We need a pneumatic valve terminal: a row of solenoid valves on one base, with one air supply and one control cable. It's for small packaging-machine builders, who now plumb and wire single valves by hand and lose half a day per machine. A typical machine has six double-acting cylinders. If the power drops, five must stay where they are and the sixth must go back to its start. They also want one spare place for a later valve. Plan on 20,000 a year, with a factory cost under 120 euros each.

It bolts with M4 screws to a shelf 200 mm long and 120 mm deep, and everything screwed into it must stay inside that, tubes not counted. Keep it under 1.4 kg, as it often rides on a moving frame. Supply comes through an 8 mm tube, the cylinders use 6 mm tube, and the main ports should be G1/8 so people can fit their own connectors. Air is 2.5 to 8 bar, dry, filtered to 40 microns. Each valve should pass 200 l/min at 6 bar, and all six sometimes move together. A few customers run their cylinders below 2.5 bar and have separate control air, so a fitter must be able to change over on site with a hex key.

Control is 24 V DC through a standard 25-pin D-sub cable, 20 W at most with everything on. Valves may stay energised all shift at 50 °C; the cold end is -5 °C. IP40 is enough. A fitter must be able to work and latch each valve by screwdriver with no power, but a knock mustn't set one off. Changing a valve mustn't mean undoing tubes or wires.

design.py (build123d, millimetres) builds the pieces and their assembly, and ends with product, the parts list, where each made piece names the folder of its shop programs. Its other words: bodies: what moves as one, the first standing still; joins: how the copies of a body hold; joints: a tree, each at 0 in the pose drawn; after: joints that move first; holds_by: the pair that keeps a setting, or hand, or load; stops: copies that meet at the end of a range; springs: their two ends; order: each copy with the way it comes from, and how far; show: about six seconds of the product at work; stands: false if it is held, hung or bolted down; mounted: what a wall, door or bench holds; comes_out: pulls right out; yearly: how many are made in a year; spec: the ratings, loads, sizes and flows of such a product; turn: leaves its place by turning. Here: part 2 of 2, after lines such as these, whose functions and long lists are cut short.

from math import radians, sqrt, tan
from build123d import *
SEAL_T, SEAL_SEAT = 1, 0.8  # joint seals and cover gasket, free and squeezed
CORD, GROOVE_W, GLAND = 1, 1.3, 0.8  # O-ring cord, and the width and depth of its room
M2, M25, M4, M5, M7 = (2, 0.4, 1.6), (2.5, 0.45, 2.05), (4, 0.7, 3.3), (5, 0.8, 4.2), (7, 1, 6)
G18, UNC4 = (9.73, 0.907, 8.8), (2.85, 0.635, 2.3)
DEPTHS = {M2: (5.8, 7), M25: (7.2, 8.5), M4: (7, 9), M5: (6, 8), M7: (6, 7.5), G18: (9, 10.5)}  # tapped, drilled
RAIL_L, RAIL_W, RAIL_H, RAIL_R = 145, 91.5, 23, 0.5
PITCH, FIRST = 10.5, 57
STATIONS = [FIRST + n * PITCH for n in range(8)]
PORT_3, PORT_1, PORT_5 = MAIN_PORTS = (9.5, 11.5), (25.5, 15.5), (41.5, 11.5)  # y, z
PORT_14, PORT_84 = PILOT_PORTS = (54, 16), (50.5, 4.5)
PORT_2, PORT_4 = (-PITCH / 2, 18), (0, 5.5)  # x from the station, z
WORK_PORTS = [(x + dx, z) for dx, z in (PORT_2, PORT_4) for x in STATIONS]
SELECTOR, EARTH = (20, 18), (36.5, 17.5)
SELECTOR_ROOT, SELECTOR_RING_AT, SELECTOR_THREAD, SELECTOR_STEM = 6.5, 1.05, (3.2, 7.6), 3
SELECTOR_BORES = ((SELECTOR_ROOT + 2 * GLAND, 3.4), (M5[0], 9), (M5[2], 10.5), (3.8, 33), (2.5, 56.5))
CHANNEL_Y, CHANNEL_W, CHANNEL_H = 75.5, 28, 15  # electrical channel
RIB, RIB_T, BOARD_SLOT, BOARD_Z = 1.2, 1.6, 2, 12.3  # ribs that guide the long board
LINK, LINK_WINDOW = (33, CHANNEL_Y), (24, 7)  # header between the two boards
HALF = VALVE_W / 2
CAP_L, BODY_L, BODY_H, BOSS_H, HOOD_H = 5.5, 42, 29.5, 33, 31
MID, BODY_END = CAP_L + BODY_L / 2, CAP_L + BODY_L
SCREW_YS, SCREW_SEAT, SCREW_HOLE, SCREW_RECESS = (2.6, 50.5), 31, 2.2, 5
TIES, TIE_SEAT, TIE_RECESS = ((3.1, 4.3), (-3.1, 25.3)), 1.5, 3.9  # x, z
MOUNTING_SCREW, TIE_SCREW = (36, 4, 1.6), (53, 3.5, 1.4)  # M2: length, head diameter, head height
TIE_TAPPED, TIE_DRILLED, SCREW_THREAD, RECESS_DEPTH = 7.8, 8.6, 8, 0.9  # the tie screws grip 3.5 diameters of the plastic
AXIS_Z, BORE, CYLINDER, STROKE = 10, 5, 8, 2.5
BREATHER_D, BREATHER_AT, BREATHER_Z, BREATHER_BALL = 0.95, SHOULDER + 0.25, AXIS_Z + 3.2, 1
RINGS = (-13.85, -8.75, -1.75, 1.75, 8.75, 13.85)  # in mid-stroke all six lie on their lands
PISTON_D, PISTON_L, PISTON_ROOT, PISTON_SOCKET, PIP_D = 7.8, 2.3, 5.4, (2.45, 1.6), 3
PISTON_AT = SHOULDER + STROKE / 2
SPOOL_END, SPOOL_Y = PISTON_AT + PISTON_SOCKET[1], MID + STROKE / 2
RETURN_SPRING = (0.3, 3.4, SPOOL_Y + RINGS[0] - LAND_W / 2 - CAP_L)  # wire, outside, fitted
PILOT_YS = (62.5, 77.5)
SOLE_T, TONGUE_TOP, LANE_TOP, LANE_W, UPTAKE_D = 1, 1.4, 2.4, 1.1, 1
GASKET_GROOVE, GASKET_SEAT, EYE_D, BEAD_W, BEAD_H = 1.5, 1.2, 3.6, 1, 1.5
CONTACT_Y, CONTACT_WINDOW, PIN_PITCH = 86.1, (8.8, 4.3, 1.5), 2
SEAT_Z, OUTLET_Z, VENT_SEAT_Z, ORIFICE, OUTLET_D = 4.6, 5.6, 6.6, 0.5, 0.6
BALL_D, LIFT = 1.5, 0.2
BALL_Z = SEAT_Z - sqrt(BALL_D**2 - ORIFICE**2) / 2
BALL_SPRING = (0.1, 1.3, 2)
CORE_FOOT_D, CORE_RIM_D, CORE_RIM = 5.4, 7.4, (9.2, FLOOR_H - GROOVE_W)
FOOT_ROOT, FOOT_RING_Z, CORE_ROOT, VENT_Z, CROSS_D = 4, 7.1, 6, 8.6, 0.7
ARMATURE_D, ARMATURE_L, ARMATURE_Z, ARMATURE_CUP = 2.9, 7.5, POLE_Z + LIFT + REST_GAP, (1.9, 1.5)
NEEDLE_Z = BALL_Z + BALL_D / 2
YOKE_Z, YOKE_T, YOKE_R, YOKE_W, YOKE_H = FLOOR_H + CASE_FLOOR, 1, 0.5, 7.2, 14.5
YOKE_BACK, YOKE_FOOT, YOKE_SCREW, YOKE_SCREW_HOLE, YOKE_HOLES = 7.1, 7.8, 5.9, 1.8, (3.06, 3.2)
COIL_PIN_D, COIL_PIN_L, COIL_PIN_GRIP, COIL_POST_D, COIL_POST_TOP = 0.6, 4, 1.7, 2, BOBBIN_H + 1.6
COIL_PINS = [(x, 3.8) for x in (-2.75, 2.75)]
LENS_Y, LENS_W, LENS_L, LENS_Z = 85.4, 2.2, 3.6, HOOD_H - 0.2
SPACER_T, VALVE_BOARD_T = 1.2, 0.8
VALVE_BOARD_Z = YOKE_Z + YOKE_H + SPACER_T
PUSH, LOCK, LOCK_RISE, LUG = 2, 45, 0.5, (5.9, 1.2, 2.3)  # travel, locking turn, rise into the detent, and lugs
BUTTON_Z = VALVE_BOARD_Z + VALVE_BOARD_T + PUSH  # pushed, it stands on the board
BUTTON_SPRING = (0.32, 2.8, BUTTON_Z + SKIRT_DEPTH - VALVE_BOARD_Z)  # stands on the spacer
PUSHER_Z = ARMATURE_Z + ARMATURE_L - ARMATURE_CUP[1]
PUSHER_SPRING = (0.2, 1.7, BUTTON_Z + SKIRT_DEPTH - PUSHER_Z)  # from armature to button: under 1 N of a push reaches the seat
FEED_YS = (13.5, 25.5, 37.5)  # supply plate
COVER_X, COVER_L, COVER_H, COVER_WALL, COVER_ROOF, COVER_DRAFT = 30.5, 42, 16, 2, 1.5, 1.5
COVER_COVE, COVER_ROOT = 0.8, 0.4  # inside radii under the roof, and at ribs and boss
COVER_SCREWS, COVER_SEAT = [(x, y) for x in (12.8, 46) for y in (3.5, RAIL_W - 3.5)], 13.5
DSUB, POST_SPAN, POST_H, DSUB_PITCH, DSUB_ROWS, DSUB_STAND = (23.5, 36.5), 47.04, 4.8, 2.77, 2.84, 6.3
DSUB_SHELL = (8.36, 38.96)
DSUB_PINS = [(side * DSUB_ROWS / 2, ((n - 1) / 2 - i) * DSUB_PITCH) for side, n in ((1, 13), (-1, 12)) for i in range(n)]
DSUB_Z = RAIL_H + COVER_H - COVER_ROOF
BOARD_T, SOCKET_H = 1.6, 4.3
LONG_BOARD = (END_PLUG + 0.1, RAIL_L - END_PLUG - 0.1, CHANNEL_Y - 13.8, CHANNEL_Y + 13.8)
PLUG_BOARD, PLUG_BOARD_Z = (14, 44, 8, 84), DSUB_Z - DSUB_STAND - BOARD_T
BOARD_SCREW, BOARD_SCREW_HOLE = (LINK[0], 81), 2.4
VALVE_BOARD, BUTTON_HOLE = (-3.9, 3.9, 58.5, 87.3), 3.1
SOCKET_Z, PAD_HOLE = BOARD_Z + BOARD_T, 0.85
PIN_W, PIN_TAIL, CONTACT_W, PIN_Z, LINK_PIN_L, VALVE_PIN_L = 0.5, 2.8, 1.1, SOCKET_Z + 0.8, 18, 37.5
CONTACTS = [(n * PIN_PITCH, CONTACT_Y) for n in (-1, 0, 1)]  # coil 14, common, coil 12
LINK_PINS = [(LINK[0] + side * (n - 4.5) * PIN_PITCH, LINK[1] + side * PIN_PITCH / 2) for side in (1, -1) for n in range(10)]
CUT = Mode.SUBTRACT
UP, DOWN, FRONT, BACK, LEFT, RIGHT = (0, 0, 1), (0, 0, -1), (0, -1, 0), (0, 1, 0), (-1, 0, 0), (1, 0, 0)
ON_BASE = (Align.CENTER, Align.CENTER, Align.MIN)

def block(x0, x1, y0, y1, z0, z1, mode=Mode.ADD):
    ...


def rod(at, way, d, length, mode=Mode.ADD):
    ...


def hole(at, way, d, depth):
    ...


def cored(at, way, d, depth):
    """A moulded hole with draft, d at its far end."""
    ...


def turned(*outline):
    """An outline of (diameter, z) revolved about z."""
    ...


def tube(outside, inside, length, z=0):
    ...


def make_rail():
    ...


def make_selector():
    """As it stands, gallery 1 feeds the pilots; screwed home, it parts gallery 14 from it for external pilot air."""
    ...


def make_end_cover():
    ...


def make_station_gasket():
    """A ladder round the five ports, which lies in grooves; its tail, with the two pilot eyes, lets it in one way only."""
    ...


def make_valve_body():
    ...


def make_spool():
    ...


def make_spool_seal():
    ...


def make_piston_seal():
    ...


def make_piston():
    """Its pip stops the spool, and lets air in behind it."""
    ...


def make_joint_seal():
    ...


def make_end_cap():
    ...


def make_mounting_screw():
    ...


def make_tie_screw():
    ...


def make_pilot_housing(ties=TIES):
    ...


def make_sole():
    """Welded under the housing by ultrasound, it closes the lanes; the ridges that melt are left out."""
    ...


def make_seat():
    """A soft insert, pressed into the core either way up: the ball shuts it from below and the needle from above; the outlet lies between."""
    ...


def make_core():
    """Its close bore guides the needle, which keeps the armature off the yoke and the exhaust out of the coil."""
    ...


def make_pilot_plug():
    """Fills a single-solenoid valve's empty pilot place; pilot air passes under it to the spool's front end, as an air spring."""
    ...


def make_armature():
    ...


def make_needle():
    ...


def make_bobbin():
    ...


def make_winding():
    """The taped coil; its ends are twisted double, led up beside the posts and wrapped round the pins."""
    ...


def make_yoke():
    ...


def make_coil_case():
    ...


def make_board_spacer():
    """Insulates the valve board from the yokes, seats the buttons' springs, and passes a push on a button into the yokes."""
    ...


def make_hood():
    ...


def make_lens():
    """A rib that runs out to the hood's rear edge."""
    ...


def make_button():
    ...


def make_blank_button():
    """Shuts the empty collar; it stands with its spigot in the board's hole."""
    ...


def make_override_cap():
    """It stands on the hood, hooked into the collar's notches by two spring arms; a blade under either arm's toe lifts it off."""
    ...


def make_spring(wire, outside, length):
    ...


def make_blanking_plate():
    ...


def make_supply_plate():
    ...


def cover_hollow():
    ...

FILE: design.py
def coved(outline):
    with BuildPart() as room:
        extrude(outline, COVER_H - COVER_ROOF, taper=1)
        fillet(room.edges().group_by(Axis.Z)[-1], COVER_COVE)
    return room.part


def cover_room():
    """The room under the cover; walls, ribs and boss run into the roof with a radius."""
    roof = Plane.XY.offset(COVER_H - COVER_ROOF)
    with BuildSketch() as walls, Locations((COVER_X, RAIL_W / 2)):
        Rectangle(COVER_L - 2 * COVER_WALL, RAIL_W - 2 * COVER_WALL)
    with BuildPart() as room:
        add(coved(walls.sketch))
        with BuildSketch(roof), Locations((COVER_X, DSUB[1])), GridLocations(0, 55, 1, 2):
            Rectangle(COVER_L - 3, 1.3)  # ribs that take the push on the plug
        extrude(amount=-5, taper=1, mode=CUT)
        fillet(room.edges(Select.NEW), COVER_ROOT)
        with BuildSketch(roof), Locations(BOARD_SCREW):
            Circle(4.7 / 2)  # boss that holds the plug board beside the link
        extrude(amount=-DSUB_STAND, taper=1, mode=CUT)
        fillet(room.edges(Select.LAST).group_by(Axis.Z)[-1], COVER_ROOT)
        add(coved(cover_hollow()), mode=Mode.INTERSECT)
    return room.part


def d_shape(grow):
    with BuildSketch() as shape:
        Trapezoid(DSUB_SHELL[1] + 0.9 + 2.4 * grow, DSUB_SHELL[0] + 2 * grow, 80, rotation=90)
        fillet(shape.vertices(), 2.4 + grow)
    return shape.sketch


def make_cover():
    with BuildPart() as cover:
        with BuildSketch(), Locations((COVER_X, RAIL_W / 2)):
            RectangleRounded(COVER_L, RAIL_W, 1)
        extrude(amount=COVER_H, taper=COVER_DRAFT)
        fillet(cover.edges().group_by(Axis.Z)[-1], 0.4)
        add(cover_room(), mode=CUT)
        extrude(offset(cover_hollow(), 1.2, mode=Mode.PRIVATE), SEAL_SEAT, mode=CUT)
        cored((*BOARD_SCREW, COVER_H - COVER_ROOF - DSUB_STAND), UP, 1.7, DSUB_STAND)
        with BuildSketch(Plane.XY.offset(COVER_SEAT)):
            for x, y in COVER_SCREWS:
                out = 3 if y > RAIL_W / 2 else -3
                if x < COVER_X:
                    with Locations((x - 3, y + out)):
                        RectangleRounded(12, 12, 3)
                else:
                    with Locations((x, y)):
                        Circle(3.1)
                    with Locations((x, y + out)):
                        Rectangle(3.6, 6)
            with Locations(DSUB):
                add(d_shape(1))
        extrude(amount=COVER_H, mode=CUT)
        with Locations(COVER_SCREWS):
            cored((0, 0, 0), UP, 2.8, COVER_SEAT)
        with Locations(DSUB), GridLocations(0, POST_SPAN, 1, 2):
            hole((0, 0, 0), UP, 3.1, COVER_H)
    return cover.part


def make_cover_gasket():
    with BuildPart() as gasket:
        with BuildSketch():
            offset(cover_hollow(), 1.1)
            add(cover_hollow(), mode=CUT)
        extrude(amount=SEAL_T)
    return gasket.part


def board(outline, thickness, pads, holes=()):
    with BuildPart() as bare:
        block(*outline, 0, thickness)
        with Locations(pads):
            hole((0, 0, 0), UP, PAD_HOLE, thickness)
        for x, y, d in holes:
            hole((x, y, 0), UP, d, thickness)
    return bare.part


def make_long_board():
    return board(LONG_BOARD, BOARD_T, LINK_PINS + [(x + dx, y) for x in STATIONS for dx, y in CONTACTS])


def make_plug_board():
    return board(PLUG_BOARD, BOARD_T, LINK_PINS + [(DSUB[0] + x, DSUB[1] + y) for x, y in DSUB_PINS], [(*BOARD_SCREW, BOARD_SCREW_HOLE)])


def make_valve_board():
    return board(VALVE_BOARD, VALVE_BOARD_T, CONTACTS + [(x, y + dy) for y in PILOT_YS for x, dy in COIL_PINS],
                 [(0, y, BUTTON_HOLE) for y in PILOT_YS])


# ---- Bought parts

def make_dsub_shell():
    with BuildPart() as shell:
        with BuildSketch():
            RectangleRounded(12.55, 53.04, 1)
        extrude(amount=-0.8)
        extrude(d_shape(0.45), 5.9)
        extrude(d_shape(0), 6, both=True, mode=CUT)
        with GridLocations(0, POST_SPAN, 1, 2):
            rod((0, 0, 0), DOWN, 5, DSUB_STAND)
            hole((0, 0, 0), DOWN, UNC4[0], DSUB_STAND)
    return shell.part


def make_dsub_insert():
    with BuildPart() as insert:
        with BuildSketch(Plane.XY.offset(-DSUB_STAND)):
            add(d_shape(0))
            with Locations(DSUB_PINS):
                Circle(0.3, mode=CUT)
        extrude(amount=DSUB_STAND)
    return insert.part


def make_dsub_pin():
    return turned((0, -DSUB_STAND - 3), (0.6, -DSUB_STAND - 3), (0.6, 0), (1, 0), (1, 5), (0.5, 5.4), (0, 5.4))


def make_post():
    with BuildPart() as post:
        with BuildSketch():
            RegularPolygon(2.5, 6, major_radius=False)
        extrude(amount=POST_H)
        add(turned((0, 0), (6, 0), (6, POST_H - 0.4), (4.8, POST_H), (0, POST_H)), mode=Mode.INTERSECT)
        rod((0, 0, 0), DOWN, UNC4[0], 6)
        hole((0, 0, POST_H), DOWN, UNC4[0], 4)
    return post.part


def make_strip(columns, rows, height, opening):
    """The plastic of a header or socket of 2 mm pitch."""
    with BuildPart() as strip:
        Box(columns * PIN_PITCH, rows * PIN_PITCH, height, align=ON_BASE)
        with GridLocations(PIN_PITCH, PIN_PITCH, columns, rows):
            Box(opening, opening, height, align=ON_BASE, mode=CUT)
    return strip.part


def make_pin(length):
    with BuildPart() as pin:
        Box(PIN_W, PIN_W, length, align=ON_BASE)
    return pin.part


def make_contact():
    with BuildPart() as contact:
        Box(PIN_W, PIN_W, 2 * PIN_TAIL)
        Box(CONTACT_W, CONTACT_W, SOCKET_H, align=ON_BASE)
        with Locations((0, 0, 0.3)):
            Box(PIN_W, PIN_W, SOCKET_H, align=ON_BASE, mode=CUT)
    return contact.part


def make_screw(d, length, head, height):
    with BuildPart() as screw:
        rod((0, 0, 0), UP, head, height)
        fillet(screw.edges().sort_by(Axis.Z)[-1], 0.55 * height)
        rod((0, 0, 0), DOWN, d, length)
        for plane in (Plane.XZ, Plane.YZ):  # cross recess
            with BuildSketch(plane):
                Polygon((-0.55 * d, height), (-0.15 * d, 0.3 * height), (0.15 * d, 0.3 * height), (0.55 * d, height), align=None)
            extrude(amount=0.13 * d, both=True, mode=CUT)
    return screw.part


def make_o_ring(bore):
    with BuildPart() as ring:
        Torus((bore + CORD) / 2, CORD / 2)
    return ring.part


def make_ball(d):
    with BuildPart() as ball:
        Sphere(d / 2)
    return ball.part


# Screw-in parts stand on z = 0: thread, its length, outside diameter, height, and tube, base height or key size
WASHER_T = 1
SMALL_FITTING, LARGE_FITTING = (M7, 4.5, 9.8, 15.2, 6), (G18, 5.5, 13.8, 22, 8)
SMALL_SILENCER, LARGE_SILENCER = (M7, 4.5, 9.8, 24, 6), (G18, 6, 13.5, 30, 6.5)
SMALL_PLUG, LARGE_PLUG = (M5, 4, 8, 3, 2.5), (G18, 7, 14, 4, 5)


def make_fitting(thread, length, d, height, hose):  # without its gripper, tube seal and hexagon socket
    top, bore = height - 2.6, hose - 2
    return turned((bore, -length), (thread[0], -length), (thread[0], WASHER_T), (d, WASHER_T), (d, top - 0.5), (d - 1, top),
                  (hose + 1.6, top), (hose + 1.6, top - 2), (hose + 2.4, top - 2), (hose + 2.4, top - 4), (hose, top - 4), (hose, 1.5), (bore, 1.5))


def make_release_ring(thread, length, d, height, hose):
    return turned((hose, height - 5.6), (hose + 2.3, height - 5.6), (hose + 2.3, height - 4.6), (hose + 1.5, height - 4.6),
                  (hose + 1.5, height - 1.7), (d, height - 1.7), (d, height - 0.4), (d - 0.8, height), (hose + 0.5, height), (hose, height - 0.4))


def make_washer(thread, length, d, *_):
    return tube(d - 0.2, thread[0], WASHER_T)


def make_silencer_base(thread, length, d, height, base):
    bore = thread[0] - 3
    return turned((bore, -length), (thread[0], -length), (thread[0], 0), (d, 0), (d, base), (bore, base))


def make_silencer_body(thread, length, d, height, base):
    return turned((d - 4, base), (d, base), (d, height - 0.3), (d - 0.6, height), (0, height), (0, height - 2), (d - 4, height - 2))


def make_plug(thread, length, d, height, key):
    with BuildPart() as plug:
        add(turned((0, -length), (thread[0], -length), (thread[0], WASHER_T), (d, WASHER_T), (d, height - 0.4), (d - 0.8, height), (0, height)))
        with BuildSketch(Plane.XY.offset(height)):
            RegularPolygon(key / 2, 6, major_radius=False)
        extrude(amount=-key, mode=CUT)
    return plug.part


def make_pilot_silencer():
    with BuildPart() as silencer:
        with BuildSketch():
            RegularPolygon(3.5, 6, major_radius=False)
        extrude(amount=3)
        add(tube(M5[0], 2.5, 4, -4))
    return silencer.part


# ---- Assembly. The ports in the rail's far end are plugged, except supply 1, which has a second inlet

VALVES = [STATIONS[n] for n in (0, 1, 2, 3, 5, 6)]
SINGLE, SUPPLY, SPARE = STATIONS[1], STATIONS[4], STATIONS[7]  # the valve with one solenoid, and the two plates
PILOTS = [(x, y) for x in VALVES for y in PILOT_YS if (x, y) != (SINGLE, PILOT_YS[1])]
PISTONS = [(x, 1 if y == PILOT_YS[0] else -1) for x, y in PILOTS]  # the front pilot drives the rear piston


def on_rail(x, y=0, z=0, way=UP):
    return facing((x, y, RAIL_H + z), way)


def facing(at, way):
    return Location(Plane(at, x_dir=BACK if way[0] else RIGHT, z_dir=way))


def copies(piece, places):
    return [place * piece for place in places]


def each_valve(y=0, z=0, way=UP):
    return [on_rail(x, y, z, way) for x in VALVES]


def each_pilot(z, dy=0):
    return [on_rail(x, y + dy, z) for x, y in PILOTS]


def each_contact(stations, z):
    return [Location((x + dx, y, z)) for x in stations for dx, y in CONTACTS]


if __name__ == "__main__":
    small_fittings = [facing((x, 0, z), FRONT) for x, z in WORK_PORTS] + [on_rail(SUPPLY, FEED_YS[1], BODY_H)]
    small_silencers = [on_rail(SUPPLY, y, BODY_H) for y in FEED_YS[::2]]
    large_silencers = [facing((0, *port), LEFT) for port in (PORT_3, PORT_5)]
    large_plugs = [facing((RAIL_L, *port), RIGHT) for port in (PORT_3, PORT_5)]
    small_plugs = [facing((0, *PORT_14), LEFT), *[facing((RAIL_L, *port), RIGHT) for port in PILOT_PORTS]]
    selector, empty = facing((SELECTOR[0], 0, SELECTOR[1]), FRONT), on_rail(SINGLE, PILOT_YS[1])
    pockets = each_pilot(0) + [empty]
    inlets = [facing((x, *PORT_1), way) for x, way in ((0, LEFT), (RAIL_L, RIGHT))]
    dsub = Location((*DSUB, DSUB_Z))
    sockets = [Location((x, CONTACT_Y, SOCKET_Z)) for x in STATIONS]
    rail_ends = [facing((x, CHANNEL_Y, RAIL_H / 2), way) for x, way in ((0, LEFT), (RAIL_L, RIGHT))]
    body_ends = [on_rail(x, y + SEAL_T / 2, 0, FRONT) for x in VALVES for y in (CAP_L - SEAL_SEAT / 2, BODY_END + SEAL_SEAT / 2)]
    pin_foot = YOKE_Z + YOKE_T + COIL_POST_TOP - COIL_PIN_GRIP
    assembly = Compound(children=[
        Location((0, 0, 0)) * make_rail(),  # Rail-1
        selector * make_selector(),  # Selector-1
        selector * Pos(Z=-SELECTOR_RING_AT) * make_o_ring(SELECTOR_ROOT),  # Selector seal-1
        *copies(make_end_cover(), rail_ends),  # End cover
        Location((0, 0, BOARD_Z)) * make_long_board(),  # Long board-1
        *copies(make_strip(3, 1, SOCKET_H, CONTACT_W), sockets),  # Station socket
        *copies(make_contact(), each_contact(STATIONS, SOCKET_Z)),  # Station contact
        Location((*LINK, SOCKET_Z)) * make_strip(10, 2, SOCKET_H, CONTACT_W),  # Link socket-1
        *copies(make_contact(), [Location((*at, SOCKET_Z)) for at in LINK_PINS]),  # Link contact
        Location((*LINK, PLUG_BOARD_Z - 2)) * make_strip(10, 2, 2, 0.5),  # Link header-1
        *copies(make_pin(LINK_PIN_L), [Location((*at, PIN_Z)) for at in LINK_PINS]),  # Link pin
        Location((0, 0, PLUG_BOARD_Z)) * make_plug_board(),  # Plug board-1
        facing((*BOARD_SCREW, PLUG_BOARD_Z), DOWN) * make_screw(2.2, 6.5, 4.2, 1.6),  # Board screw-1
        dsub * make_dsub_shell(),  # D-sub shell-1
        dsub * make_dsub_insert(),  # D-sub insert-1
        *copies(make_dsub_pin(), [dsub * Location(at) for at in DSUB_PINS]),  # D-sub pin
        *copies(make_post(), [on_rail(DSUB[0], DSUB[1] + side * POST_SPAN / 2, COVER_H) for side in (-1, 1)]),  # Locking post
        on_rail(0) * make_cover(),  # Cover-1
        on_rail(0, 0, (SEAL_SEAT - SEAL_T) / 2) * make_cover_gasket(),  # Cover gasket-1
        *copies(make_screw(2.5, 20, 5, 2.1), [on_rail(x, y, COVER_SEAT) for x, y in COVER_SCREWS]),  # Cover screw
        *copies(make_station_gasket(), [on_rail(x, 0, -(GASKET_SEAT + BEAD_H) / 2) for x in STATIONS]),  # Station gasket
        *copies(make_valve_body(), each_valve(MID)),  # Valve body
        *copies(make_spool(), each_valve(SPOOL_Y, AXIS_Z, BACK)),  # Spool
        *copies(make_spool_seal(), [on_rail(x, SPOOL_Y + y, AXIS_Z, BACK) for x in VALVES for y in RINGS]),  # Spool seal
        *copies(make_piston(), [on_rail(x, SPOOL_Y + s * PISTON_AT, AXIS_Z, (0, s, 0)) for x, s in PISTONS]),  # Piston
        *copies(make_piston_seal(), [on_rail(x, SPOOL_Y + s * (PISTON_AT + PISTON_L / 2), AXIS_Z, BACK) for x, s in PISTONS]),  # Piston seal
        on_rail(SINGLE, CAP_L, AXIS_Z, BACK) * make_spring(*RETURN_SPRING),  # Return spring-1
        on_rail(SINGLE + HALF - BREATHER_BALL, MID - BREATHER_AT, BREATHER_Z) * make_ball(BREATHER_BALL),  # Breather ball-1
        *copies(make_joint_seal(), body_ends),  # Joint seal
        *copies(make_end_cap(), each_valve()),  # End cap
        *copies(make_pilot_housing(), each_valve()),  # Pilot housing
        *copies(make_sole(), each_valve()),  # Sole
        *copies(make_tie_screw(), [on_rail(x + dx, TIE_SEAT, z, FRONT) for x in VALVES for dx, z in TIES]),  # Tie screw
        *copies(make_spring(*BALL_SPRING), each_pilot(TONGUE_TOP)),  # Ball spring
        *copies(make_ball(BALL_D), each_pilot(BALL_Z)),  # Pilot ball
        empty * make_pilot_plug(),  # Pilot plug-1
        *copies(make_seat(), each_pilot(0)),  # Seat
        *copies(make_core(), each_pilot(0)),  # Core
        *copies(make_o_ring(2), each_pilot(SEAT_Z - GLAND / 2)),  # Supply seal
        *copies(Pos(Z=FOOT_RING_Z) * make_o_ring(FOOT_ROOT), pockets),  # Foot seal
        *copies(Pos(Z=CORE_RIM[1] + CORD / 2) * make_o_ring(CORE_ROOT), pockets),  # Core seal
        *copies(make_coil_case(), each_valve()),  # Coil case
        *copies(make_yoke(), each_pilot(YOKE_Z)),  # Yoke
        *copies(make_screw(1.6, 8, 3.2, 1.3), each_pilot(YOKE_Z + YOKE_T, YOKE_SCREW) + [empty * Pos(0, YOKE_SCREW, YOKE_Z)]),  # Yoke screw
        *copies(make_bobbin(), each_pilot(YOKE_Z + YOKE_T)),  # Bobbin
        *copies(make_winding(), each_pilot(YOKE_Z + YOKE_T)),  # Winding
        *copies(tube(COIL_PIN_D, 0, COIL_PIN_L), [on_rail(x + dx, y + dy, pin_foot) for x, y in PILOTS for dx, dy in COIL_PINS]),  # Coil pin
        *copies(make_armature(), each_pilot(ARMATURE_Z)),  # Armature
        *copies(make_needle(), each_pilot(NEEDLE_Z)),  # Needle
        *copies(make_board_spacer(), each_valve(0, YOKE_Z + YOKE_H)),  # Board spacer
        *copies(make_valve_board(), each_valve(0, VALVE_BOARD_Z)),  # Valve board
        *copies(make_strip(3, 1, 2, 0.5), each_valve(CONTACT_Y, VALVE_BOARD_Z - 2)),  # Valve header
        *copies(make_pin(VALVE_PIN_L), each_contact(VALVES, PIN_Z)),  # Valve pin
        *copies(make_spring(*PUSHER_SPRING), each_pilot(PUSHER_Z)),  # Pusher spring
        *copies(make_spring(*BUTTON_SPRING), each_pilot(VALVE_BOARD_Z)),  # Button spring
        *copies(make_button(), each_pilot(BUTTON_Z)),  # Button
        empty * Pos(Z=BUTTON_Z - PUSH) * make_blank_button(),  # Blank button-1
        *copies(make_hood(), each_valve()),  # Hood
        *copies(make_lens(), [on_rail(x + side * PIN_PITCH, LENS_Y, LENS_Z) for x in VALVES for side in (-1, 1)]),  # Lens
        *copies(make_override_cap(), each_pilot(HOOD_H)),  # Override cap
        on_rail(SUPPLY) * make_supply_plate(),  # Supply plate-1
        on_rail(SPARE) * make_blanking_plate(),  # Blanking plate-1
        *copies(make_mounting_screw(), [on_rail(x, y, SCREW_SEAT) for x in STATIONS for y in SCREW_YS]),  # Mounting screw
        *copies(make_fitting(*SMALL_FITTING), small_fittings),  # Fitting
        *copies(make_release_ring(*SMALL_FITTING), small_fittings),  # Fitting ring
        *copies(make_washer(*SMALL_FITTING), small_fittings),  # Fitting washer
        *copies(make_fitting(*LARGE_FITTING), inlets),  # Inlet fitting
        *copies(make_release_ring(*LARGE_FITTING), inlets),  # Inlet ring
        *copies(make_washer(*LARGE_FITTING), inlets),  # Inlet washer
        *copies(make_silencer_base(*LARGE_SILENCER), large_silencers),  # Large silencer base
        *copies(make_silencer_body(*LARGE_SILENCER), large_silencers),  # Large silencer
        *copies(make_silencer_base(*SMALL_SILENCER), small_silencers),  # Small silencer base
        *copies(make_silencer_body(*SMALL_SILENCER), small_silencers),  # Small silencer
        facing((0, *PORT_84), LEFT) * make_pilot_silencer(),  # Pilot silencer-1
        *copies(make_plug(*LARGE_PLUG), large_plugs),  # Large plug
        *copies(make_washer(*LARGE_PLUG), large_plugs),  # Large plug washer
        *copies(make_plug(*SMALL_PLUG), small_plugs),  # Small plug
        *copies(make_washer(*SMALL_PLUG), small_plugs),  # Small plug washer
    ])


# ---- Product

PALE, BLUE, BLACK, ALUMINIUM = "#dcdddd plastic", "#1f8bd6 plastic", "black plastic", "aluminium"


def made(material, finish, *names, **more):
    return {name: {"folder": name.lower().replace(" ", "_"), "material": material, "finish": finish, **more} for name in names}


def unit(bought, *parts, threads=()):
    """A bought unit's parts as (name, material, finish); the first carries the threads."""
    pieces = {name: {"bought": bought, "material": material, "finish": finish} for name, material, finish in parts}
    if threads:
        pieces[parts[0][0]]["threads"] = threads
    return pieces


def male(thread, length, *_):
    return [{"male": True, "d": thread[0], "pitch": thread[1], "from": [0, 0, 0], "to": [0, 0, -length]}]


def rolled(length, *_):
    return [{**male(M2, length)[0], "from": [0, 0, SCREW_THREAD - length]}]


def female(thread, x, y, z, depth, way=DOWN):
    return {"male": False, "d": thread[0], "pitch": thread[1], "from": [x, y, z], "to": list(Vector(x, y, z) + Vector(way) * depth)}


def named(numbers, *names):
    return [f"{name}-{n}" for n in ([numbers] if isinstance(numbers, int) else numbers) for name in names]


def batch(size, n=1):
    """The numbers of the nth set of so many copies."""
    return range(size * (n - 1) + 1, size * n + 1)


def put(names, way=UP, travel=45):
    return {"put": names, "from": way, "travel": travel}


def group(name, steps, way=UP, travel=45):
    return [{"group": name, "steps": steps}, put([f"@{name}"], way, travel)]


VALVE_NOS, PILOT_NOS = batch(len(VALVES)), batch(len(PILOTS))
VALVE_OF = {p: VALVES.index(x) + 1 for p, (x, _) in enumerate(PILOTS, 1)}
PILOTS_OF = {v: [p for p in PILOT_NOS if VALVE_OF[p] == v] for v in VALVE_NOS}
PLUG = named(1, "D-sub shell", "D-sub insert") + named(batch(25), "D-sub pin")
LINK_HEADER, LINK_SOCKET = ["Link header-1"] + named(batch(20), "Link pin"), ["Link socket-1"] + named(batch(20), "Link contact")
STATION_SOCKETS = named(batch(8), "Station socket") + named(batch(24), "Station contact")


def valve_steps(v):
    pilots = PILOTS_OF[v]
    spare = [len(PILOTS) + 1] if len(pilots) == 1 else []
    front_seal, rear_seal = batch(2, v)
    steps = [{"put": named(v, "Valve body")}]
    steps += group(f"spool {v}", [{"put": named(v, "Spool")}, put(named(batch(6, v), "Spool seal"), BACK)], BACK)
    for p, way in zip(pilots, (BACK, FRONT)):
        steps += group(f"piston {p}", [{"put": named(p, "Piston")}, put(named(p, "Piston seal"), way)], way)
    if spare:
        steps += [put(["Breather ball-1"], RIGHT), put(["Return spring-1"], FRONT)]
    steps += [put(named(rear_seal, "Joint seal"), BACK),
              *group(f"housing {v}", [{"put": named(v, "Pilot housing")}, put(named(v, "Sole"), DOWN)], BACK),
              put(named(front_seal, "Joint seal"), FRONT), put(named(v, "End cap"), FRONT),
              put(named(batch(2, v), "Tie screw"), FRONT, 60),
              *[put(named(pilots, name)) for name in ("Supply seal", "Ball spring", "Pilot ball")]]
    if spare:
        steps += group("pilot plug", [{"put": ["Pilot plug-1"]}, put(named(spare, "Foot seal"), DOWN), put(named(spare, "Core seal"))])
    for p in pilots:
        steps += group(f"cartridge {p}", [{"put": named(p, "Core")}, put(named(p, "Seat", "Foot seal"), DOWN),
                                          *[put(named(p, name)) for name in ("Core seal", "Needle", "Armature")]])
    steps += [put(named(v, "Coil case"))]
    for p in pilots:
        steps += group(f"coil {p}", [{"put": named(p, "Bobbin")}, put(named(batch(2, p), "Coil pin")),
                                     {"put": named(p, "Winding"), "in_place": "wound"}, put(named(p, "Yoke"), FRONT)])
    steps += [put(named(pilots + spare, "Yoke screw")), put(named(v, "Board spacer"))]
    steps += group(f"board {v}", [{"put": named(v, "Valve board")}, put(named(v, "Valve header") + named(batch(3, v), "Valve pin"), DOWN)])
    steps += [put(named(pilots, "Pusher spring")), put(named(pilots, "Button spring")), put(named(pilots, "Button") + ["Blank button-1"] * len(spare))]
    return steps + group(f"hood {v}", [{"put": named(v, "Hood")}, put(named(batch(2, v), "Lens"))])


def press(pilots, down):
    """A push on the buttons, whose caps a fitter first lifts off."""
    return {"move": {joint: down * travel for p in pilots for joint, travel in ((f"override {p}.slide", PUSH), (f"pilot {p}", LIFT))}, "seconds": 0.5}


def shift(pilots, to):
    return {"move": {f"spool {VALVE_OF[p]}": to for p in pilots}, "seconds": 0.4}


SET, RESET = [p[0] for p in PILOTS_OF.values()], [p[1] for p in PILOTS_OF.values() if len(p) == 2]
MOUTHS = {1: [-10, *PORT_1], 3: [3, *PORT_3], 5: [3, *PORT_5],
          2: [FIRST + PORT_2[0], -8, PORT_2[1]], 4: [FIRST + PORT_4[0], -8, PORT_4[1]]}

product = {
    "name": "Pneumatic valve terminal",
    "yearly": 20000,
    "pieces": {
        **made("aluminium 6063-T6", ALUMINIUM, "Rail", threads=[female(M2, x, y, RAIL_H, DEPTHS[M2][0]) for x in STATIONS for y in SCREW_YS]
               + [female(M5, SELECTOR[0], 0, SELECTOR[1], SELECTOR_BORES[1][1], BACK)]),
        **made("aluminium 6063-T6", ALUMINIUM, "Supply plate"),
        **made("aluminium 6061-T6", ALUMINIUM, "Valve body", "Spool", "Pilot plug"),
        **made("PA6-GF30", PALE, "End cover", "Cover", "End cap", "Sole", "Hood", "Blanking plate"),
        **made("PA6-GF30", PALE, "Pilot housing", threads=[female(M2, x, BODY_END, z, TIE_TAPPED, BACK) for x, z in TIES]),
        **made("bolt steel 23MnB4", "zinc steel", "Mounting screw", threads=rolled(*MOUNTING_SCREW)),
        **made("bolt steel 23MnB4", "zinc steel", "Tie screw", threads=rolled(*TIE_SCREW)),
        **made("cold-heading steel C10C", "zinc steel", "Selector", threads=[{**male(M5, SELECTOR_THREAD[1])[0], "from": [0, 0, -SELECTOR_THREAD[0]]}]),
        **made("PA6-GF30", BLACK, "Coil case"),
        **made("PA6", BLACK, "Bobbin", "Board spacer"),
        **made("PC", "clear", "Lens", "Override cap"),
        **made("acetal (POM)", "white plastic", "Piston"),
        **made("acetal (POM)", BLUE, "Button"),
        **made("acetal (POM)", PALE, "Blank button"),
        **made("rubber NBR", "black rubber", "Station gasket", "Cover gasket", "Spool seal", "Piston seal"),
        **made("TPU", "white plastic", "Seat", "Joint seal"),
        **made("stainless steel 430", "stainless steel", "Core", "Armature"),
        **made("stainless steel 303", "stainless steel", "Needle"),
        **made("stainless steel 304", "stainless steel", "Return spring", "Ball spring", "Pusher spring", "Button spring"),
        **made("steel DC01", "zinc steel", "Yoke"),
        **made("copper winding", "copper", "Winding"),
        **made("FR4", "green plastic", "Long board", "Plug board", "Valve board"),
        "Cover screw": {"bought": "ISO7045 M2.5x20"},
        "Board screw": {"bought": "TAPPING 2.2x6.5"},
        **{name: {"bought": f"ORING {bore}x{CORD}", "material": "rubber NBR"}
           for name, bore in (("Supply seal", 2), ("Foot seal", FOOT_ROOT), ("Core seal", CORE_ROOT), ("Selector seal", SELECTOR_ROOT))},
        "Pilot ball": {"bought": f"BALL {BALL_D}"},
        "Breather ball": {"bought": f"BALL {BREATHER_BALL}"},
        **unit("thread-forming pan head screw for plastics 1.6 x 8", ("Yoke screw", "steel", "zinc steel"), threads=male((1.6, -0.67), 8)),
        **unit("tinned terminal pin 0.6 x 4, knurled", ("Coil pin", "brass", "tin")),
        **unit("D-sub 25 plug, straight, for boards, with 4-40 inserts, 3 A", ("D-sub shell", "steel", "nickel"),
               ("D-sub insert", "pbt", BLACK), ("D-sub pin", "brass", "gold"),
               threads=[female(UNC4, 0, side * POST_SPAN / 2, 0, DSUB_STAND) for side in (-1, 1)]),
        **unit("D-sub locking post 4-40 UNC", ("Locking post", "brass", "nickel"), threads=male(UNC4, 6) + [female(UNC4, 0, 0, POST_H, 4)]),
        **unit("board socket strip 1x3, 2 mm pitch, square tails, 2 A", ("Station socket", "pbt", BLACK), ("Station contact", "phosphor bronze", "gold")),
        **unit("board socket strip 2x10, 2 mm pitch, square tails, 2 A", ("Link socket", "pbt", BLACK), ("Link contact", "phosphor bronze", "gold")),
        **unit("stacking pin header 2x10, 2 mm pitch, 18 mm pins", ("Link header", "pbt", BLACK), ("Link pin", "brass", "gold")),
        **unit("stacking pin header 1x3, 2 mm pitch, 37.5 mm pins", ("Valve header", "pbt", BLACK), ("Valve pin", "brass", "gold")),
        **unit("push-in pneumatic fitting M7, 6 mm tube, round, hexagon socket, 10 bar", ("Fitting", "brass", "nickel"),
               ("Fitting ring", "pom", BLUE), ("Fitting washer", "PA6", BLACK), threads=male(*SMALL_FITTING)),
        **unit("push-in pneumatic fitting G1/8, 8 mm tube, round, hexagon socket, 10 bar", ("Inlet fitting", "brass", "nickel"),
               ("Inlet ring", "pom", BLUE), ("Inlet washer", "PA6", BLACK), threads=male(*LARGE_FITTING)),
        **unit("pneumatic silencer G1/8, porous polyethylene", ("Large silencer base", "HDPE", BLUE),
               ("Large silencer", "HDPE", "white plastic"), threads=male(*LARGE_SILENCER)),
        **unit("pneumatic silencer M7, porous polyethylene", ("Small silencer base", "HDPE", BLUE),
               ("Small silencer", "HDPE", "white plastic"), threads=male(*SMALL_SILENCER)),
        **unit("pneumatic silencer M5, flat, sintered bronze", ("Pilot silencer", "bronze", "nickel"), threads=male(M5, 4)),
        **unit("screw plug G1/8 with sealing ring, hexagon socket 5", ("Large plug", "steel", "zinc steel"),
               ("Large plug washer", "PA6", BLACK), threads=male(*LARGE_PLUG)),
        **unit("screw plug M5 with sealing ring, hexagon socket 2.5", ("Small plug", "steel", "zinc steel"),
               ("Small plug washer", "PA6", BLACK), threads=male(*SMALL_PLUG)),
    },
    "bodies": {
        "frame": ["Rail-1"],
        "selector": named(1, "Selector", "Selector seal"),
        **{f"spool {v}": named(v, "Spool") + named(batch(6, v), "Spool seal") + named(PILOTS_OF[v], "Piston", "Piston seal") for v in VALVE_NOS},
        # the ball is not fixed to the needle: their two springs keep them together
        **{f"armature {p}": named(p, "Armature", "Needle", "Pilot ball") for p in PILOT_NOS},
        **{f"button {p}": named(p, "Button") for p in PILOT_NOS},
    },
    "joins": [
        *[[cover, "Rail-1", "snap"] for cover in named(batch(2), "End cover")],
        *[[contact, "Long board-1", "solder"] for contact in STATION_SOCKETS[8:] + LINK_SOCKET[1:]],
        *[[pin, "Plug board-1", "solder"] for pin in PLUG[2:] + LINK_HEADER[1:]],
        *[[f"Piston-{p}", f"Spool-{v}", "press"] for p, v in VALVE_OF.items()],  # it only pushes, by its socket's floor
        ["Breather ball-1", "Valve body-2", "press"],  # shuts the air spring's room
        *[[*named(v, "Sole", "Pilot housing"), "weld"] for v in VALVE_NOS],
        *[[*named(p, "Seat", "Core"), "press"] for p in PILOT_NOS],
        *[[*named(p, "Needle", "Armature"), "glue"] for p in PILOT_NOS],
        *[[lens, f"Hood-{v}", "press"] for v in VALVE_NOS for lens in named(batch(2, v), "Lens")],
        *[[pin, other, how] for p, v in VALVE_OF.items() for pin in named(batch(2, p), "Coil pin")
          for other, how in ((f"Bobbin-{p}", "press"), (f"Winding-{p}", "solder"), (f"Valve board-{v}", "solder"))],
        *[[pin, other, how] for v in VALVE_NOS for pin in named(batch(3, v), "Valve pin")
          for other, how in ((f"Valve header-{v}", "press"), (f"Valve board-{v}", "solder"))],
        *[[*named(v, "Hood", "Pilot housing"), "snap"] for v in VALVE_NOS],
        *[[f"Override cap-{p}", f"Hood-{v}", "snap"] for p, v in VALVE_OF.items()],
    ],
    "joints": [
        {"name": "selector", "type": "screw", "on": "frame", "moves": "selector", "at": [SELECTOR[0], 0, SELECTOR[1]], "axis": BACK,
         "pitch": M5[1], "range": [-6 * 360, 360], "comes_out": True, "holds_by": ["Selector seal-1", "Rail-1"]},
        # pilot air drives a spool: from 1.5 bar with two pistons, from 2 bar with one, which air and spring return together
        *[{"name": f"spool {v}", "type": "slide", "on": "frame", "moves": f"spool {v}", "at": [x, SPOOL_Y, RAIL_H + AXIS_Z], "axis": FRONT,
           "range": [0, STROKE], "holds_by": "load" if x == SINGLE else [f"Spool seal-{6 * v}", f"Valve body-{v}"]} for v, x in enumerate(VALVES, 1)],
        *[{"name": f"pilot {p}", "type": "slide", "on": "frame", "moves": f"armature {p}", "at": [x, y, RAIL_H + ARMATURE_Z], "axis": DOWN,
           "range": [0, LIFT]} for p, (x, y) in enumerate(PILOTS, 1)],
        # let go when turned, a button rises by LOCK_RISE, and its spring holds it in the detent
        *[{"name": f"override {p}", "type": "turn-slide", "on": "frame", "moves": f"button {p}", "at": [x, y, RAIL_H + BUTTON_Z], "axis": DOWN,
           "range": {"slide": [0, PUSH], "turn": [0, LOCK]}, "after": {f"override {p}.slide": PUSH}} for p, (x, y) in enumerate(PILOTS, 1)],
    ],
    "stops": [
        {"joint": "selector", "at": 360, "between": ["Selector-1", "Rail-1"]},
        *[{"joint": f"spool {v}", "at": at, "between": [f"Piston-{pilots[0]}", f"{stop}-{v}"]}
          for v, pilots in PILOTS_OF.items() for at, stop in ((0, "Pilot housing"), (STROKE, "Valve body"))],
        *[{"joint": f"pilot {p}", "at": at, "between": named(p, poppet, "Seat")} for p in PILOT_NOS for at, poppet in ((0, "Pilot ball"), (LIFT, "Needle"))],
        *[{"joint": f"override {p}.slide", "at": at, "between": [f"Button-{p}", f"{stop}-{v}"]}
          for p, v in VALVE_OF.items() for at, stop in ((0, "Hood"), (PUSH, "Valve board"))],
    ],
    "springs": [
        {"copy": "Return spring-1", "from": ["frame", [SINGLE, CAP_L, RAIL_H + AXIS_Z]],
         "to": ["spool 2", [SINGLE, CAP_L + RETURN_SPRING[2], RAIL_H + AXIS_Z]]},
        *[{"copy": f"{name}-{p}", "from": [below, [x, y, RAIL_H + z]], "to": [above, [x, y, RAIL_H + z + spring[2]]]}
          for p, (x, y) in enumerate(PILOTS, 1) for name, below, above, z, spring in (
              ("Ball spring", "frame", f"armature {p}", TONGUE_TOP, BALL_SPRING),
              ("Pusher spring", f"armature {p}", f"button {p}", PUSHER_Z, PUSHER_SPRING),
              ("Button spring", "frame", f"button {p}", VALVE_BOARD_Z, BUTTON_SPRING))],
    ],
    "order": [
        {"put": ["Rail-1"]},
        *group("long board", [{"put": ["Long board-1"]}, put(STATION_SOCKETS), put(LINK_SOCKET)], LEFT, 150),
        put(["End cover-1"], LEFT), put(["End cover-2"], RIGHT),
        *group("cover", [{"put": ["Plug board-1"]}, put(PLUG), put(LINK_HEADER, DOWN), put(["Cover-1"]),
                         put(named(batch(2), "Locking post")), put(["Board screw-1"], DOWN), put(["Cover gasket-1"], DOWN)]),
        put(named(batch(4), "Cover screw")),
        put(named(batch(8), "Station gasket")),
        *[step for v in VALVE_NOS for step in group(f"valve {v}", valve_steps(v))],
        put(named(1, "Supply plate", "Blanking plate")),
        put(named(batch(16), "Mounting screw")),
        put(named(batch(16), "Fitting", "Fitting ring", "Fitting washer"), FRONT),
        *group("selector", [{"put": ["Selector-1"]}, put(["Selector seal-1"], BACK)], FRONT),
        put(named(17, "Fitting", "Fitting ring", "Fitting washer") + named(batch(2), "Small silencer base", "Small silencer")),
        put(named(batch(2), "Large plug", "Large plug washer") + named((2, 3), "Small plug", "Small plug washer")
            + named(2, "Inlet fitting", "Inlet ring", "Inlet washer"), RIGHT),
        put(named(1, "Small plug", "Small plug washer") + ["Pilot silencer-1"], LEFT),
        put(named(1, "Inlet fitting", "Inlet ring", "Inlet washer") + named(batch(2), "Large silencer base", "Large silencer"), LEFT),
        put(named(PILOT_NOS, "Override cap")),
    ],
    "show": [
        {"light": True, "seconds": 0.6},
        press(SET, True), shift(SET, STROKE),
        *[{"move": {f"override {p}.turn": turn for p in SET}, "seconds": 1} for turn in (LOCK, 0)],
        press(SET, False), shift(PILOTS_OF[2], 0),
        press(RESET, True), shift(RESET, 0), press(RESET, False),
    ],
    "stands": False,
    "mounted": ["Rail-1"],
    "spec": {
        "volts": 24, "watts": 14, "ip": 40, "size": [197, 107, 77], "grams": 1230,  # watts: all coils pulling in; 5.6 held
        "mates": [["Rail-1", "G1/8 port", [0, *PORT_1], LEFT], ["Inlet fitting-1", "push-in 8"], ["Fitting-1", "push-in 6"]],
        "loads": [{"in": copy, "bar": 8} for copy in named(1, "Rail", "Valve body", "Supply plate")],
        "flows": [{"of": "air", "bar": 8, "in": MOUTHS[a], "out": MOUTHS[b], "open": {"spool 1": at}, "shut": {"spool 1": STROKE - at}}
                  for a, b, at in ((1, 2, 0), (4, 5, 0), (1, 4, STROKE), (2, 3, STROKE))],
    },
}
